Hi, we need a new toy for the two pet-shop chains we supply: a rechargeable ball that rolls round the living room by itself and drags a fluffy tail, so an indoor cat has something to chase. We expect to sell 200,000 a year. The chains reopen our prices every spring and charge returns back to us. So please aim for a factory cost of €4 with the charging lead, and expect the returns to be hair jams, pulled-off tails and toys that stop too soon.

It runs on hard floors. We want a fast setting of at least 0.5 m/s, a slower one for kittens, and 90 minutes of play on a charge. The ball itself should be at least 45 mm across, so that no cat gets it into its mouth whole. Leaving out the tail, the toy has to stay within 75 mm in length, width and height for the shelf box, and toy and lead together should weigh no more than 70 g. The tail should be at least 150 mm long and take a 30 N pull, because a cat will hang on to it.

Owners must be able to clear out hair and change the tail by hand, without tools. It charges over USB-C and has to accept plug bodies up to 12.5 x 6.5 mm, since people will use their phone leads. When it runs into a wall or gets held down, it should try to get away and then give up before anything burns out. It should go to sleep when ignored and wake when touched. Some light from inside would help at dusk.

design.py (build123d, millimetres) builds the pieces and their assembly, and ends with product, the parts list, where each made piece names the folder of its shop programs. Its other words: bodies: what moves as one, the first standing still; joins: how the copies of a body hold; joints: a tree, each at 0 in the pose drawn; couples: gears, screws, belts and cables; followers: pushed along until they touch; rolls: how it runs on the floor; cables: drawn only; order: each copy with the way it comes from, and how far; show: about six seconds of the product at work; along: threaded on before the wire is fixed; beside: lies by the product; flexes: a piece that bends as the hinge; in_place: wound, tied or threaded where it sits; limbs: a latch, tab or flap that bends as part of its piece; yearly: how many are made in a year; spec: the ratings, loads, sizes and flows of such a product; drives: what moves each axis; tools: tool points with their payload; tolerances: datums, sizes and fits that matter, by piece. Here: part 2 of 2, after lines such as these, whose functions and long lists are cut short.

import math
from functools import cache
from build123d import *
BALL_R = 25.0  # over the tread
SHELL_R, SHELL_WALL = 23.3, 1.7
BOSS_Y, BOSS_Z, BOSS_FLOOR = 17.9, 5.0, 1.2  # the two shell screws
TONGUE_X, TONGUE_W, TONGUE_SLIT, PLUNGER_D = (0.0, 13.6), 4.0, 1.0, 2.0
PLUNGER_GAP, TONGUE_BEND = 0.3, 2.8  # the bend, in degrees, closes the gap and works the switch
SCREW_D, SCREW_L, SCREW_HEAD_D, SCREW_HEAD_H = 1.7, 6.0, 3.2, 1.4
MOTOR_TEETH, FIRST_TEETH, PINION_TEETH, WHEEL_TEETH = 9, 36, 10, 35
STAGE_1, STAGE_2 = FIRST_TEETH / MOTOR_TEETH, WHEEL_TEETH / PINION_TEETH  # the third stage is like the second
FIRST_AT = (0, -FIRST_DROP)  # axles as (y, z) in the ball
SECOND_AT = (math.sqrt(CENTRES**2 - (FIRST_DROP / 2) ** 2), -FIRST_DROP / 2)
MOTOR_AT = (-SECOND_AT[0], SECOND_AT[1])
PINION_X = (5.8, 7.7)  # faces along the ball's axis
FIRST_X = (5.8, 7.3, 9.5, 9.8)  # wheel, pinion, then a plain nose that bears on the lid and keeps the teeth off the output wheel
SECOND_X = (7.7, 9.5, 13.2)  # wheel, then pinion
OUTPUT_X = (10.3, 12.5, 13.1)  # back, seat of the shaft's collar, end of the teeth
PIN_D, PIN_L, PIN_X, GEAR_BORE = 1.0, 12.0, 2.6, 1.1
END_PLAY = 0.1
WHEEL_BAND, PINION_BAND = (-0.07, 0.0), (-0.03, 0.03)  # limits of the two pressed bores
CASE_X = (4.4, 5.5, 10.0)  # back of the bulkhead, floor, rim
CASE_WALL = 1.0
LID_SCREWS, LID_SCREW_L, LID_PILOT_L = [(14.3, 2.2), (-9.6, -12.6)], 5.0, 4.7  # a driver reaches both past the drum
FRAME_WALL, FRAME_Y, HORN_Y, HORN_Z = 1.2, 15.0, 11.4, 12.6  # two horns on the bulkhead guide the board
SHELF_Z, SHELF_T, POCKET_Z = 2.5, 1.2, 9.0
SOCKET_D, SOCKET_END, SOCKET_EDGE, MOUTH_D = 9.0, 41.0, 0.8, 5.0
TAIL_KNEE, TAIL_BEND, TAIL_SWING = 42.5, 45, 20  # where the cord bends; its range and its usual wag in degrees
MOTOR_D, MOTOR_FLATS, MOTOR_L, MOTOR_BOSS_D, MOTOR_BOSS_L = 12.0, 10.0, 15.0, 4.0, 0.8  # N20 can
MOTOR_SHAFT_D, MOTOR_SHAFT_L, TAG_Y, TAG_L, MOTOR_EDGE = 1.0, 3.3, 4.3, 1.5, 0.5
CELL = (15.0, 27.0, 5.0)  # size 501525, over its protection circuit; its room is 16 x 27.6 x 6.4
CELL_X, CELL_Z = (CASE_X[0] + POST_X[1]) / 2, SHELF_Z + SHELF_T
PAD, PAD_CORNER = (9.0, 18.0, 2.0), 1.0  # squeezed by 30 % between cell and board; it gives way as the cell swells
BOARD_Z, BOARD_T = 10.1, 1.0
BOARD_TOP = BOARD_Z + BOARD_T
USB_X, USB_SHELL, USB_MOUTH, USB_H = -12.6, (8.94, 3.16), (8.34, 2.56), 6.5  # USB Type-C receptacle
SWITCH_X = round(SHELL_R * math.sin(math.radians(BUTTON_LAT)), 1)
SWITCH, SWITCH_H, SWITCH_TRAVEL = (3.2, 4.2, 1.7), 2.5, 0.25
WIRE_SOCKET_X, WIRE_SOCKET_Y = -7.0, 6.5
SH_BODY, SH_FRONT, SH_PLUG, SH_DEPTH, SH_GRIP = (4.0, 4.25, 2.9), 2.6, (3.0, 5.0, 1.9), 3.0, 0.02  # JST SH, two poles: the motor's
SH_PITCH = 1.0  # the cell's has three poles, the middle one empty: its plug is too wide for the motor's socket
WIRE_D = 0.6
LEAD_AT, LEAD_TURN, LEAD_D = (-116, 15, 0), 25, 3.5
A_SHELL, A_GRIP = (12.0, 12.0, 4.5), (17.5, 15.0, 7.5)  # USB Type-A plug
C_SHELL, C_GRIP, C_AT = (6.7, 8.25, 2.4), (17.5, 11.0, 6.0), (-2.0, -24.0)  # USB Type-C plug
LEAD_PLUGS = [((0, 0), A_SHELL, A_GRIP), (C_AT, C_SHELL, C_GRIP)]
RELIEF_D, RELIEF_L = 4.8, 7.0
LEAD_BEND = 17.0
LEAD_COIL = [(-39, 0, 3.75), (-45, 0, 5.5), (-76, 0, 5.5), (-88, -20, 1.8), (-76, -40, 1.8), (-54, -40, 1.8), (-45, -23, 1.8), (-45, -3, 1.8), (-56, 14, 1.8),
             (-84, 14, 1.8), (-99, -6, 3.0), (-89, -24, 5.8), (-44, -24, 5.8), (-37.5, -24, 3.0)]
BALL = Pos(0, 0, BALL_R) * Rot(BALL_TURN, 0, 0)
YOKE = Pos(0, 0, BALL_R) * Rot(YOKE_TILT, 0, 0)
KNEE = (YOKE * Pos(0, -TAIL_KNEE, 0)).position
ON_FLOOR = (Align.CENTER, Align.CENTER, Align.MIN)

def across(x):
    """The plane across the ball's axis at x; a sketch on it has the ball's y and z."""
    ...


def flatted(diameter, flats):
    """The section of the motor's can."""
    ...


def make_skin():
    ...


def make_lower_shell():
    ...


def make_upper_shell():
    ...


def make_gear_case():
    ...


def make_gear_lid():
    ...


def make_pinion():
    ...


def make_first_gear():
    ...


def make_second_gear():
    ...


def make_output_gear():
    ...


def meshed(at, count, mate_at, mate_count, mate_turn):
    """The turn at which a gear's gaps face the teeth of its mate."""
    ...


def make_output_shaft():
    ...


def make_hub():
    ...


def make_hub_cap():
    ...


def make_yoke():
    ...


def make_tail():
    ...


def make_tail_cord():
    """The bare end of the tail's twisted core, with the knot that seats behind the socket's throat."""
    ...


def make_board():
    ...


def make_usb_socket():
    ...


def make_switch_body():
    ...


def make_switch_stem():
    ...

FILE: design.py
def sh_socket(wider=0.0):
    with BuildPart() as part:
        with Locations((0, -SH_FRONT, SH_BODY[2] / 2)):
            Box(SH_BODY[0] + wider, *SH_BODY[1:], align=(Align.CENTER, Align.MIN, Align.CENTER))
            Box(SH_PLUG[0] + wider, SH_DEPTH, SH_PLUG[2], align=(Align.CENTER, Align.MIN, Align.CENTER), mode=Mode.SUBTRACT)
            Box(0.6, SH_DEPTH, SH_PLUG[2] / 2 + 0.3, align=(Align.CENTER, Align.MIN, Align.MIN), mode=Mode.SUBTRACT)  # keyway
    return part.part


def sh_plug(wider=0.0):
    with BuildPart() as part:
        with Locations((0, SH_DEPTH - SH_FRONT, SH_BODY[2] / 2)):
            Box(SH_PLUG[0] + wider + SH_GRIP, *SH_PLUG[1:], align=(Align.CENTER, Align.MAX, Align.CENTER))
            Box(0.5, SH_PLUG[1], SH_PLUG[2] / 2 + 0.25, align=(Align.CENTER, Align.MAX, Align.MIN))  # key
    return part.part


def make_wire_socket():
    return sh_socket()


def make_wire_plug():
    return sh_plug()


def make_cell_socket():
    return sh_socket(SH_PITCH)


def make_cell_plug():
    return sh_plug(SH_PITCH)


def make_cell():
    with BuildPart() as part:
        Box(*CELL, align=ON_FLOOR)
        fillet(part.edges(), 0.5)
    return part.part


def make_cell_pad():
    with BuildPart() as part:
        with BuildSketch():
            RectangleRounded(PAD[0], PAD[1], PAD_CORNER)
        extrude(amount=PAD[2])
    return part.part


def make_motor_can():
    with BuildPart() as part:
        with BuildSketch():
            add(flatted(MOTOR_D, MOTOR_FLATS))
        extrude(amount=-MOTOR_L)
        fillet(part.edges().group_by(Axis.Z)[-1], MOTOR_EDGE)  # the drawn end of the can
        with Locations((0, 0, -MOTOR_L / 2)):
            Cylinder(MOTOR_BOSS_D / 2, MOTOR_L + 2 * MOTOR_BOSS_L)
            Cylinder(MOTOR_FLATS / 2 - 0.8, MOTOR_L - 2, mode=Mode.SUBTRACT)
        with Locations((0, 0, -MOTOR_L)):
            Cylinder(MOTOR_SHAFT_D / 2 + 0.02, 2 * MOTOR_L, align=ON_FLOOR, mode=Mode.SUBTRACT)
        with Locations((TAG_Y, 0, -MOTOR_L - TAG_L / 2), (-TAG_Y, 0, -MOTOR_L - TAG_L / 2)):  # solder tags
            Box(0.3, 1.2, TAG_L)
    return part.part


def make_motor_rotor():
    with BuildPart() as part:
        with Locations((0, 0, END_PLAY - MOTOR_L)):
            Cylinder(MOTOR_SHAFT_D / 2, MOTOR_L + MOTOR_SHAFT_L - END_PLAY, align=ON_FLOOR)
        with Locations((0, 0, -MOTOR_L / 2)):
            Cylinder(1.2, MOTOR_L - 2 - END_PLAY)  # commutator and spacer
        with BuildSketch(Plane.XY.offset(-2)):  # three wound poles
            Circle(MOTOR_FLATS / 2 - 1)
            with PolarLocations(MOTOR_FLATS / 2 - 1, 3):
                Rectangle(4, 0.8, mode=Mode.SUBTRACT)
        extrude(amount=-8)
    return part.part


def make_gear_pin():
    with BuildPart() as part:
        Cylinder(PIN_D / 2, PIN_L, align=ON_FLOOR)
        chamfer(part.edges().filter_by(GeomType.CIRCLE), 0.1)
    return part.part


def pan_screw(length):
    with BuildPart() as part:
        with BuildSketch(Plane.XZ):
            r, head = SCREW_D / 2, SCREW_HEAD_D / 2
            Polygon((0, -length), (0.15, -length), (r, 1.4 - length), (r, 0), (head, 0), (head, 0.8), (head - 0.5, SCREW_HEAD_H), (0, SCREW_HEAD_H), align=None)
        revolve(axis=Axis.Z)
        with BuildSketch(Plane.XY.offset(SCREW_HEAD_H)):
            Rectangle(1.7, 0.4)
            Rectangle(0.4, 1.7)
        extrude(amount=-0.8, mode=Mode.SUBTRACT)
    return part.part


def make_shell_screw():
    return pan_screw(SCREW_L)


def make_lid_screw():
    return pan_screw(LID_SCREW_L)


def plug_shell(size, corner):
    """The steel shell of a USB plug, from its mouth at x = 0 back to the grip."""
    with BuildPart() as part:
        with BuildSketch(Plane.YZ):
            RectangleRounded(size[1], size[2], corner)
        extrude(amount=-size[0])
        with BuildSketch(Plane.YZ):
            RectangleRounded(size[1] - 0.6, size[2] - 0.6, corner - 0.3)
        extrude(amount=size[0] * -0.75, mode=Mode.SUBTRACT)
    return part.part


def make_usb_a_shell():
    shell = plug_shell(A_SHELL, 0.5)
    with BuildPart() as part:
        add(shell)
        with Locations((-6.2, 3, 0), (-6.2, -3, 0)):  # latch windows
            Box(2, 2.5, 2 * A_SHELL[2], mode=Mode.SUBTRACT)
        with Locations((-A_SHELL[0] / 2 - 0.2, 0, -1.05)):  # contact carrier
            Box(A_SHELL[0] - 0.8, A_SHELL[1] - 0.4, 1.9)
    return part.part


def make_usb_c_shell():
    return plug_shell(C_SHELL, 1.15)


def make_charging_lead():
    ends = [(x - shell[0] - grip[0] - RELIEF_L + 1, y, grip[2] / 2) for (x, y), shell, grip in LEAD_PLUGS]
    with BuildPart() as part:
        with BuildLine():
            FilletPolyline(ends[0], *LEAD_COIL, ends[1], radius=LEAD_BEND)
        with BuildSketch(Plane(ends[0], z_dir=(-1, 0, 0))):
            Circle(LEAD_D / 2)
        sweep()
        for (x, y), shell, grip in LEAD_PLUGS:
            with BuildSketch(across(x - shell[0])):
                with Locations((y, grip[2] / 2)):
                    RectangleRounded(grip[1], grip[2], 2.0)
            extrude(amount=-grip[0])
            with BuildSketch(across(x - shell[0] - grip[0])):
                with Locations((y, grip[2] / 2)):
                    Circle(RELIEF_D / 2)
            extrude(amount=-RELIEF_L)
    return part.part


# ---------------------------------------------------------------- assembly
def on_axle(at, x, turn=0.0):
    """The place of a piece whose z lies along one of the ball's axles."""
    return BALL * across(x).location * Pos(*at) * Rot(0, 0, turn)


def point(x, y, z, frame=BALL):
    return tuple((frame * Pos(x, y, z)).position)


def way(x, y, z, frame=BALL):
    return tuple((frame * Pos(x, y, z)).position - frame.position)


def wire(colour, *route):
    """A lead inside the ball, through (point, direction) pairs."""
    return {"d": WIRE_D, "finish": f"{colour} plastic", "through": [["ball", point(*p), way(*d)] for p, d in route]}


SECOND_TURN = meshed(SECOND_AT, PINION_TEETH, (0, 0), WHEEL_TEETH, 0)
FIRST_TURN = meshed(FIRST_AT, PINION_TEETH, SECOND_AT, WHEEL_TEETH, SECOND_TURN)
MOTOR_TURN = meshed(MOTOR_AT, MOTOR_TEETH, FIRST_AT, FIRST_TEETH, FIRST_TURN)
RIGHT_HUB = YOKE * Plane.YZ.location
LEFT_HUB = YOKE * Rot(0, 0, 180) * Plane.YZ.location
CELL_SOCKET, MOTOR_SOCKET = [BALL * Pos(WIRE_SOCKET_X, s * WIRE_SOCKET_Y, BOARD_TOP) * Rot(0, 0, 90 + 90 * s) for s in (1, -1)]
LEAD = Pos(*LEAD_AT) * Rot(0, 0, LEAD_TURN)

if __name__ == "__main__":
    hub, hub_cap, gear_pin, shell_screw, lid_screw = make_hub(), make_hub_cap(), make_gear_pin(), make_shell_screw(), make_lid_screw()
    assembly = Compound(children=[
        YOKE * make_yoke(),  # Yoke-1
        make_tail(),  # Tail-1
        YOKE * Pos(0, -TAIL_KNEE, 0) * Rot(-90, 0, 0) * make_tail_cord(),  # Tail cord-1
        *[place * hub for place in (RIGHT_HUB, LEFT_HUB)],  # Hub
        *[BALL * Rot(0, turn, 0) * hub_cap for turn in (90, -90)],  # Hub cap
        RIGHT_HUB * make_output_shaft(),  # Output shaft-1
        on_axle((0, 0), OUTPUT_X[0]) * make_output_gear(),  # Output gear-1
        BALL * make_skin(),  # Tread skin-1
        BALL * make_upper_shell(),  # Upper shell-1
        BALL * make_lower_shell(),  # Lower shell-1
        *[BALL * Pos(0, y, BOSS_Z - BOSS_FLOOR) * Rot(180, 0, 0) * shell_screw for y in (BOSS_Y, -BOSS_Y)],  # Shell screw
        BALL * make_gear_case(),  # Gear case-1
        BALL * make_gear_lid(),  # Gear lid-1
        *[on_axle(at, CASE_X[2] + CASE_WALL) * lid_screw for at in LID_SCREWS],  # Lid screw
        *[on_axle(at, PIN_X) * gear_pin for at in (FIRST_AT, SECOND_AT)],  # Gear pin
        on_axle(SECOND_AT, SECOND_X[0], SECOND_TURN) * make_second_gear(),  # Second gear-1
        on_axle(FIRST_AT, FIRST_X[0], FIRST_TURN) * make_first_gear(),  # First gear-1
        on_axle(MOTOR_AT, PINION_X[1], MOTOR_TURN) * Rot(180, 0, 0) * make_pinion(),  # Motor pinion-1
        on_axle(MOTOR_AT, CASE_X[0]) * make_motor_can(),  # Motor can-1
        on_axle(MOTOR_AT, CASE_X[0]) * make_motor_rotor(),  # Motor rotor-1
        BALL * Pos(CELL_X, 0, CELL_Z) * make_cell(),  # Cell-1
        BALL * Pos(CELL_X, 0, CELL_Z + CELL[2]) * make_cell_pad(),  # Cell pad-1
        BALL * Pos(0, 0, BOARD_Z) * make_board(),  # Circuit board-1
        BALL * Pos(USB_X, 0, BOARD_TOP) * make_usb_socket(),  # USB-C socket-1
        BALL * Pos(SWITCH_X, 0, BOARD_TOP) * make_switch_body(),  # Switch body-1
        BALL * Pos(SWITCH_X, 0, BOARD_TOP) * make_switch_stem(),  # Switch stem-1
        MOTOR_SOCKET * make_wire_socket(),  # Wire socket-1
        MOTOR_SOCKET * make_wire_plug(),  # Wire plug-1
        CELL_SOCKET * make_cell_socket(),  # Cell socket-1
        CELL_SOCKET * make_cell_plug(),  # Cell plug-1
        LEAD * make_charging_lead(),  # Charging lead-1
        LEAD * Pos(0, 0, A_GRIP[2] / 2) * make_usb_a_shell(),  # USB-A plug-1
        LEAD * Pos(*C_AT, C_GRIP[2] / 2) * make_usb_c_shell(),  # USB-C plug-1
    ])

MOTOR = "brushed DC motor N20, 3.7 V, 15000 rpm, 0.6 mN m and 0.4 A at stall, with knurled shaft"
CHENILLE = "polyester chenille tail 18 x 170, tapered, on a twisted cord"
TACT = "tactile switch 4.2 x 3.2 x 2.5, 1.6 N, 12 V 50 mA"
USB_LEAD = "USB-A to USB-C charging lead, 0.3 m, 5 V 1 A"
AXIS, UP, DOWN, RIGHT, LEFT = (1, 0, 0), way(0, 0, 1), way(0, 0, -1), (1, 0, 0), (-1, 0, 0)
PLUG_BACK, WIRE_Z, WIRE_Y = WIRE_SOCKET_Y + SH_FRONT - SH_DEPTH + SH_PLUG[1], BOARD_TOP + SH_BODY[2] / 2, FRAME_Y + 1
TAG_X = CASE_X[0] - MOTOR_L - TAG_L

product = {
    "name": "Self-rolling cat ball with yoke and tail",
    "yearly": 200000,
    "pieces": {
        "Yoke": {"folder": "yoke", "material": "ABS", "finish": "#111113 glossy plastic"},
        "Tail": {"bought": CHENILLE, "material": "fabric", "finish": "#0f6cf2 fabric", "grams": 2.9},
        "Tail cord": {"bought": CHENILLE, "material": "fabric", "finish": "#1558e6 fabric", "grams": 0.1},
        "Hub": {"folder": "hub", "material": "acetal (POM)", "finish": "#111113 plastic"},
        "Hub cap": {"folder": "hub_cap", "material": "PC", "finish": "#232a38 clear"},  # smoked: dark until the lamps shine through
        "Output shaft": {"folder": "output_shaft", "material": "cold-heading steel C10C", "finish": "nickel"},
        "Output gear": {"folder": "output_gear", "material": "acetal (POM)", "finish": "white plastic"},
        "Tread skin": {"folder": "tread_skin", "material": "silicone", "finish": "#2f68ec rubber"},
        "Upper shell": {"folder": "upper_shell", "material": "ABS", "finish": "dark grey plastic"},
        "Lower shell": {"folder": "lower_shell", "material": "ABS", "finish": "dark grey plastic"},
        "Shell screw": {"bought": "TAPPING 1.7x6"},
        "Gear case": {"folder": "gear_case", "material": "acetal (POM)", "finish": "light grey plastic"},
        "Gear lid": {"folder": "gear_lid", "material": "acetal (POM)", "finish": "light grey plastic"},
        "Lid screw": {"bought": "TAPPING 1.7x5"},
        "Gear pin": {"bought": "ISO2338 1x12"},
        "Second gear": {"folder": "second_gear", "material": "PA6", "finish": "#e8dfc4 plastic"},
        "First gear": {"folder": "first_gear", "material": "acetal (POM)", "finish": "white plastic"},
        "Motor pinion": {"folder": "motor_pinion", "material": "PA6", "finish": "#e8dfc4 plastic"},
        "Motor can": {"bought": MOTOR, "material": "steel", "finish": "nickel", "grams": 3.8},
        "Motor rotor": {"bought": MOTOR, "material": "steel", "finish": "copper", "grams": 1.7},
        "Cell": {"bought": "lithium polymer cell 5 x 15 x 27, 3.7 V 150 mAh, with protection circuit and thermal cut-out", "finish": "aluminium", "grams": 4},
        "Cell pad": {"folder": "cell_pad", "material": "foam", "finish": "black foam"},
        "Circuit board": {"folder": "circuit_board", "material": "FR4", "finish": "green"},
        "USB-C socket": {"bought": "USB-C receptacle, upright, 6 pins, 5 V 3 A", "finish": "nickel", "grams": 0.5},
        "Switch body": {"bought": TACT, "finish": "nickel", "grams": 0.06},
        "Switch stem": {"bought": TACT, "finish": "black plastic", "grams": 0.01},
        "Wire socket": {"bought": "JST SM02B-SRSS-TB socket, 2 poles, 1 A", "finish": "white plastic", "grams": 0.06},
        "Wire plug": {"bought": "JST SHR-02V-S plug, 2 poles, 1 A", "finish": "white plastic", "grams": 0.04},
        "Cell socket": {"bought": "JST SM03B-SRSS-TB socket, 3 poles, 1 A", "finish": "white plastic", "grams": 0.07},
        "Cell plug": {"bought": "JST SHR-03V-S plug, 3 poles, 1 A", "finish": "white plastic", "grams": 0.05},
        "Charging lead": {"bought": USB_LEAD, "material": "PVC", "finish": "white plastic", "grams": 6},
        "USB-A plug": {"bought": USB_LEAD, "material": "steel", "finish": "nickel", "grams": 1.3},
        "USB-C plug": {"bought": USB_LEAD, "material": "steel", "finish": "nickel", "grams": 0.4},
    },
    "bodies": {
        "yoke": ["Yoke-1", "Tail cord-1", "Hub-1", "Hub-2", "Output shaft-1", "Output gear-1"],
        "ball": ["Lower shell-1", "Upper shell-1", "Tread skin-1", "Shell screw-1", "Shell screw-2", "Gear case-1", "Gear lid-1", "Lid screw-1", "Lid screw-2",
                 "Gear pin-1", "Gear pin-2", "Motor can-1", "Cell-1", "Cell pad-1", "Circuit board-1", "USB-C socket-1", "Switch body-1",
                 "Wire socket-1", "Cell socket-1", "Wire plug-1", "Cell plug-1", "Hub cap-1", "Hub cap-2"],
        "second gear": ["Second gear-1"],
        "first gear": ["First gear-1"],
        "rotor": ["Motor rotor-1", "Motor pinion-1"],
        "tail": ["Tail-1"],
        "switch stem": ["Switch stem-1"],
    },
    "joins": [
        ["Tail cord-1", "Yoke-1", "tie"],  # knotted behind the throat; it is undone to change the tail
        ["Yoke-1", "Hub-1", "snap"], ["Yoke-1", "Hub-2", "snap"],  # barbs; a firm pull on a cheek frees the ball for cleaning
        ["Output gear-1", "Output shaft-1", "press"], ["Motor pinion-1", "Motor rotor-1", "press"],  # both on knurls
        ["Motor can-1", "Gear case-1", "press"],  # this only centres it: the sleeve's flats take the torque and a rib of the shell the thrust
        ["Cell pad-1", "Cell-1", "glue"],
        *[[part, "Circuit board-1", "solder"] for part in ("USB-C socket-1", "Switch body-1", "Wire socket-1", "Cell socket-1")],
        ["Wire plug-1", "Wire socket-1", "press"], ["Cell plug-1", "Cell socket-1", "press"],  # friction locks that unplug by hand
    ],
    "joints": [
        {"name": "ball", "type": "hinge", "on": "yoke", "moves": "ball", "at": point(0, 0, 0), "axis": AXIS},
        {"name": "second gear", "type": "hinge", "on": "ball", "moves": "second gear", "at": point(SECOND_X[1], *SECOND_AT), "axis": AXIS},
        {"name": "first gear", "type": "hinge", "on": "ball", "moves": "first gear", "at": point(FIRST_X[1], *FIRST_AT), "axis": AXIS},
        {"name": "rotor", "type": "hinge", "on": "ball", "moves": "rotor", "at": point(CASE_X[0], *MOTOR_AT), "axis": AXIS},
        # The tail bends any way along its whole length
        {"name": "tail", "type": "hinge", "on": "yoke", "moves": "tail", "at": tuple(KNEE), "axis": (0, 0, 1), "range": [-TAIL_BEND, TAIL_BEND], "flexes": "Tail cord-1"},
        {"name": "button", "type": "slide", "on": "ball", "moves": "switch stem", "at": point(SWITCH_X, 0, BOARD_TOP + SWITCH_H), "axis": DOWN, "range": [0, SWITCH_TRAVEL]},
    ],
    "limbs": [{"name": "tongue", "of": "Upper shell-1", "box": [(TONGUE_X[0], -TONGUE_W / 2 - 0.5, BOARD_TOP), (TONGUE_X[1] + 0.5, TONGUE_W / 2 + 0.5, BALL_R)],
               "at": point(TONGUE_X[0], 0, SHELL_R - SHELL_WALL / 2), "axis": way(0, 1, 0), "range": [0, TONGUE_BEND]}],
    "followers": [{"joint": "button", "between": ["Switch stem-1", "tongue"], "toward": -1}],
    "couples": [
        {"follows": "second gear", "drive": "ball", "ratio": STAGE_2, "between": ["Second gear-1", "Output gear-1"]},
        {"follows": "first gear", "drive": "second gear", "ratio": -STAGE_2, "between": ["First gear-1", "Second gear-1"]},
        {"follows": "rotor", "drive": "first gear", "ratio": -STAGE_1, "between": ["Motor pinion-1", "First gear-1"]},
    ],
    # 0.6 mN m x 49 x 0.73, less 2 % for the shunt, gives 21 mN m at stall; 15000 rpm / 49 gives 306 rpm, or 0.8 m/s. The tread slips at 6 mN m.
    "drives": [{"joint": "ball", "by": ["Motor can-1", "Motor rotor-1"], "rated": 0.006, "peak": 0.021, "speed": 1830, "brake": False}],
    "tools": [{"on": "Yoke-1", "at": point(0, -SOCKET_END, 0, YOKE), "payload_kg": 0.003}],
    "rolls": {"along": (0, 1, 0), "wheels": [["ball", "Tread skin-1"]], "driven_by": "ball"},
    "beside": ["Charging lead-1", "USB-A plug-1", "USB-C plug-1"],
    # Rails: VBUS, 5 V 0.1 A from the USB-C socket to the charger U3; VBAT, 3.7 V from the cell through J2 (three poles), 0.1 A mean and 0.4 A at stall.
    # Motor: H-bridge U2 (1.8 A) through J3 (two poles, 1 A). Button SW1 and vibration switch SW2: inputs of the controller U1, on the board.
    # Motor current: shunt R8, 0.22 ohm, to an analogue input of U1. U1 backs off when for 0.3 s it lies a quarter over its running mean
    # (the tread slips at an obstacle) or over half the stall current (the ball is held); after three tries it stops.
    # Charger: divider R10 and R11 from VBUS to an input of U1. A long press, a timeout or a plugged charger makes U1 put the bridge to sleep.
    # A reversal brakes first and swings the yoke over at the slow speed. No wire crosses the joint.
    "cables": [
        *[wire(colour, ((WIRE_SOCKET_X + s / 2 - 2.8, CELL[1] / 2, CELL_Z + CELL[2] / 2), (0, 1, 0)),
               ((WIRE_SOCKET_X + s / 2 - 1.5, WIRE_Y + 0.5, POCKET_Z), (0.4, 0, 1)),
               ((WIRE_SOCKET_X + s * SH_PITCH, PLUG_BACK, WIRE_Z), (0, -1, 0))) for colour, s in (("red", 1), ("black", -1))],
        wire("red", ((WIRE_SOCKET_X - 0.5, -PLUG_BACK, WIRE_Z), (0, -1, 0)), ((WIRE_SOCKET_X - 1.5, -WIRE_Y - 0.5, POCKET_Z), (-0.3, 0, -1)),
             ((TAG_X + 0.4, MOTOR_AT[0] - TAG_Y - 2, 0), (-0.2, 0.5, -1)), ((TAG_X + 0.4, MOTOR_AT[0] - TAG_Y, MOTOR_AT[1] + 0.6), (0, 0, -1))),
        wire("blue", ((WIRE_SOCKET_X + 0.5, -PLUG_BACK, WIRE_Z), (0, -1, 0)), ((WIRE_SOCKET_X, -WIRE_Y - 1.3, POCKET_Z - 1), (-0.3, 0, -1)),
             ((TAG_X + 2.2, -FRAME_Y + 2, 1.6), (-0.1, 1, -0.1)), ((TAG_X + 1.6, MOTOR_AT[0] + 1, 1.4), (-0.2, 1, 0)),
             ((TAG_X + 0.4, MOTOR_AT[0] + TAG_Y, -1), (0, 0, -1)), ((TAG_X + 0.4, MOTOR_AT[0] + TAG_Y, MOTOR_AT[1] + 0.6), (0, 0, -1))),
    ],
    "order": [
        {"group": "output", "steps": [  # pressed on the bench, steel on the anvil
            {"put": ["Output shaft-1"]},
            {"put": ["Output gear-1"], "from": LEFT, "travel": 12},
            {"put": ["Gear lid-1"], "from": RIGHT, "travel": 12}]},
        {"group": "padded cell", "steps": [{"put": ["Cell-1"]}, {"put": ["Cell pad-1"], "from": UP, "travel": 5}]},
        {"group": "board", "steps": [
            {"put": ["Circuit board-1"]},
            {"put": ["USB-C socket-1", "Wire socket-1", "Cell socket-1"], "from": UP, "travel": 5},
            {"put": ["Switch body-1", "Switch stem-1"], "from": UP, "travel": 5}]},
        {"group": "drive box", "steps": [
            {"put": ["Gear case-1"]},
            {"put": ["Motor can-1", "Motor rotor-1"], "from": LEFT, "travel": 20},
            {"put": ["Motor pinion-1"], "from": RIGHT, "travel": 8},
            {"put": ["Gear pin-1", "Gear pin-2"], "from": RIGHT, "travel": 10},
            {"put": ["First gear-1"], "from": RIGHT, "travel": 10},
            {"put": ["Second gear-1"], "from": RIGHT, "travel": 10},
            {"put": ["@output"], "from": RIGHT, "travel": 15},
            {"put": ["Lid screw-1", "Lid screw-2"], "from": RIGHT, "travel": 20},
            {"put": ["Hub-1"], "from": RIGHT, "travel": 8}]},
        {"group": "yoke with tail", "steps": [{"put": ["Yoke-1"]}, {"put": ["Tail cord-1", "Tail-1"], "in_place": "tied"}]},
        {"put": ["Lower shell-1"]},
        {"put": ["Hub-2"], "from": UP, "travel": 20},
        {"put": ["@drive box"], "from": UP, "travel": 35},
        {"put": ["@padded cell"], "from": UP, "travel": 15},
        {"put": ["@board"], "from": UP, "travel": 10},
        {"put": ["Wire plug-1"], "from": way(0, -1, 0), "travel": 15},
        {"put": ["Cell plug-1"], "from": way(0, 1, 0), "travel": 15},
        {"put": ["Upper shell-1"], "from": UP, "travel": 25},
        {"put": ["Shell screw-1", "Shell screw-2"], "from": DOWN, "travel": 35},
        {"put": ["Tread skin-1"], "from": LEFT, "travel": 45},  # the opening away from the flap is the one that stretches
        {"put": ["Hub cap-1"], "from": RIGHT, "travel": 12},  # buttoned in under the skin's lip
        {"put": ["Hub cap-2"], "from": LEFT, "travel": 12},
        {"put": ["@yoke with tail"], "from": way(0, -1, 0, YOKE), "travel": 40},
        {"put": ["Charging lead-1", "USB-A plug-1", "USB-C plug-1"], "from": (0, 0, 1), "travel": 20},
    ],
    "show": [
        {"move": {"tongue": TONGUE_BEND}, "seconds": 0.3},
        {"move": {"tongue": 0}, "light": True, "seconds": 0.3},
        {"move": {"ball": -200, "tail": TAIL_SWING}, "seconds": 1.2},
        {"move": {"ball": -400, "tail": -TAIL_SWING / 2}, "seconds": 1.2},
        {"move": {"ball": -280, "tail": TAIL_SWING / 2}, "seconds": 1},
        {"move": {"ball": -720, "tail": 0}, "seconds": 2},
    ],
    "tolerances": {
        "Motor pinion": {"features": [{"at": (0, 0, (PINION_X[1] - PINION_X[0]) / 2), "size": PINION_BAND}]},
        "Output gear": {"features": [{"at": (0, 0, (OUTPUT_X[1] - OUTPUT_X[0]) / 2), "size": WHEEL_BAND}]},
    },
    "spec": {"grams": 60, "volts": 3.7, "run_hours": 1.5, "loads": [{"on": "Tail cord-1", "newtons": 30, "way": way(0, -1, 0, YOKE), "at": tuple(KNEE)}]},
}
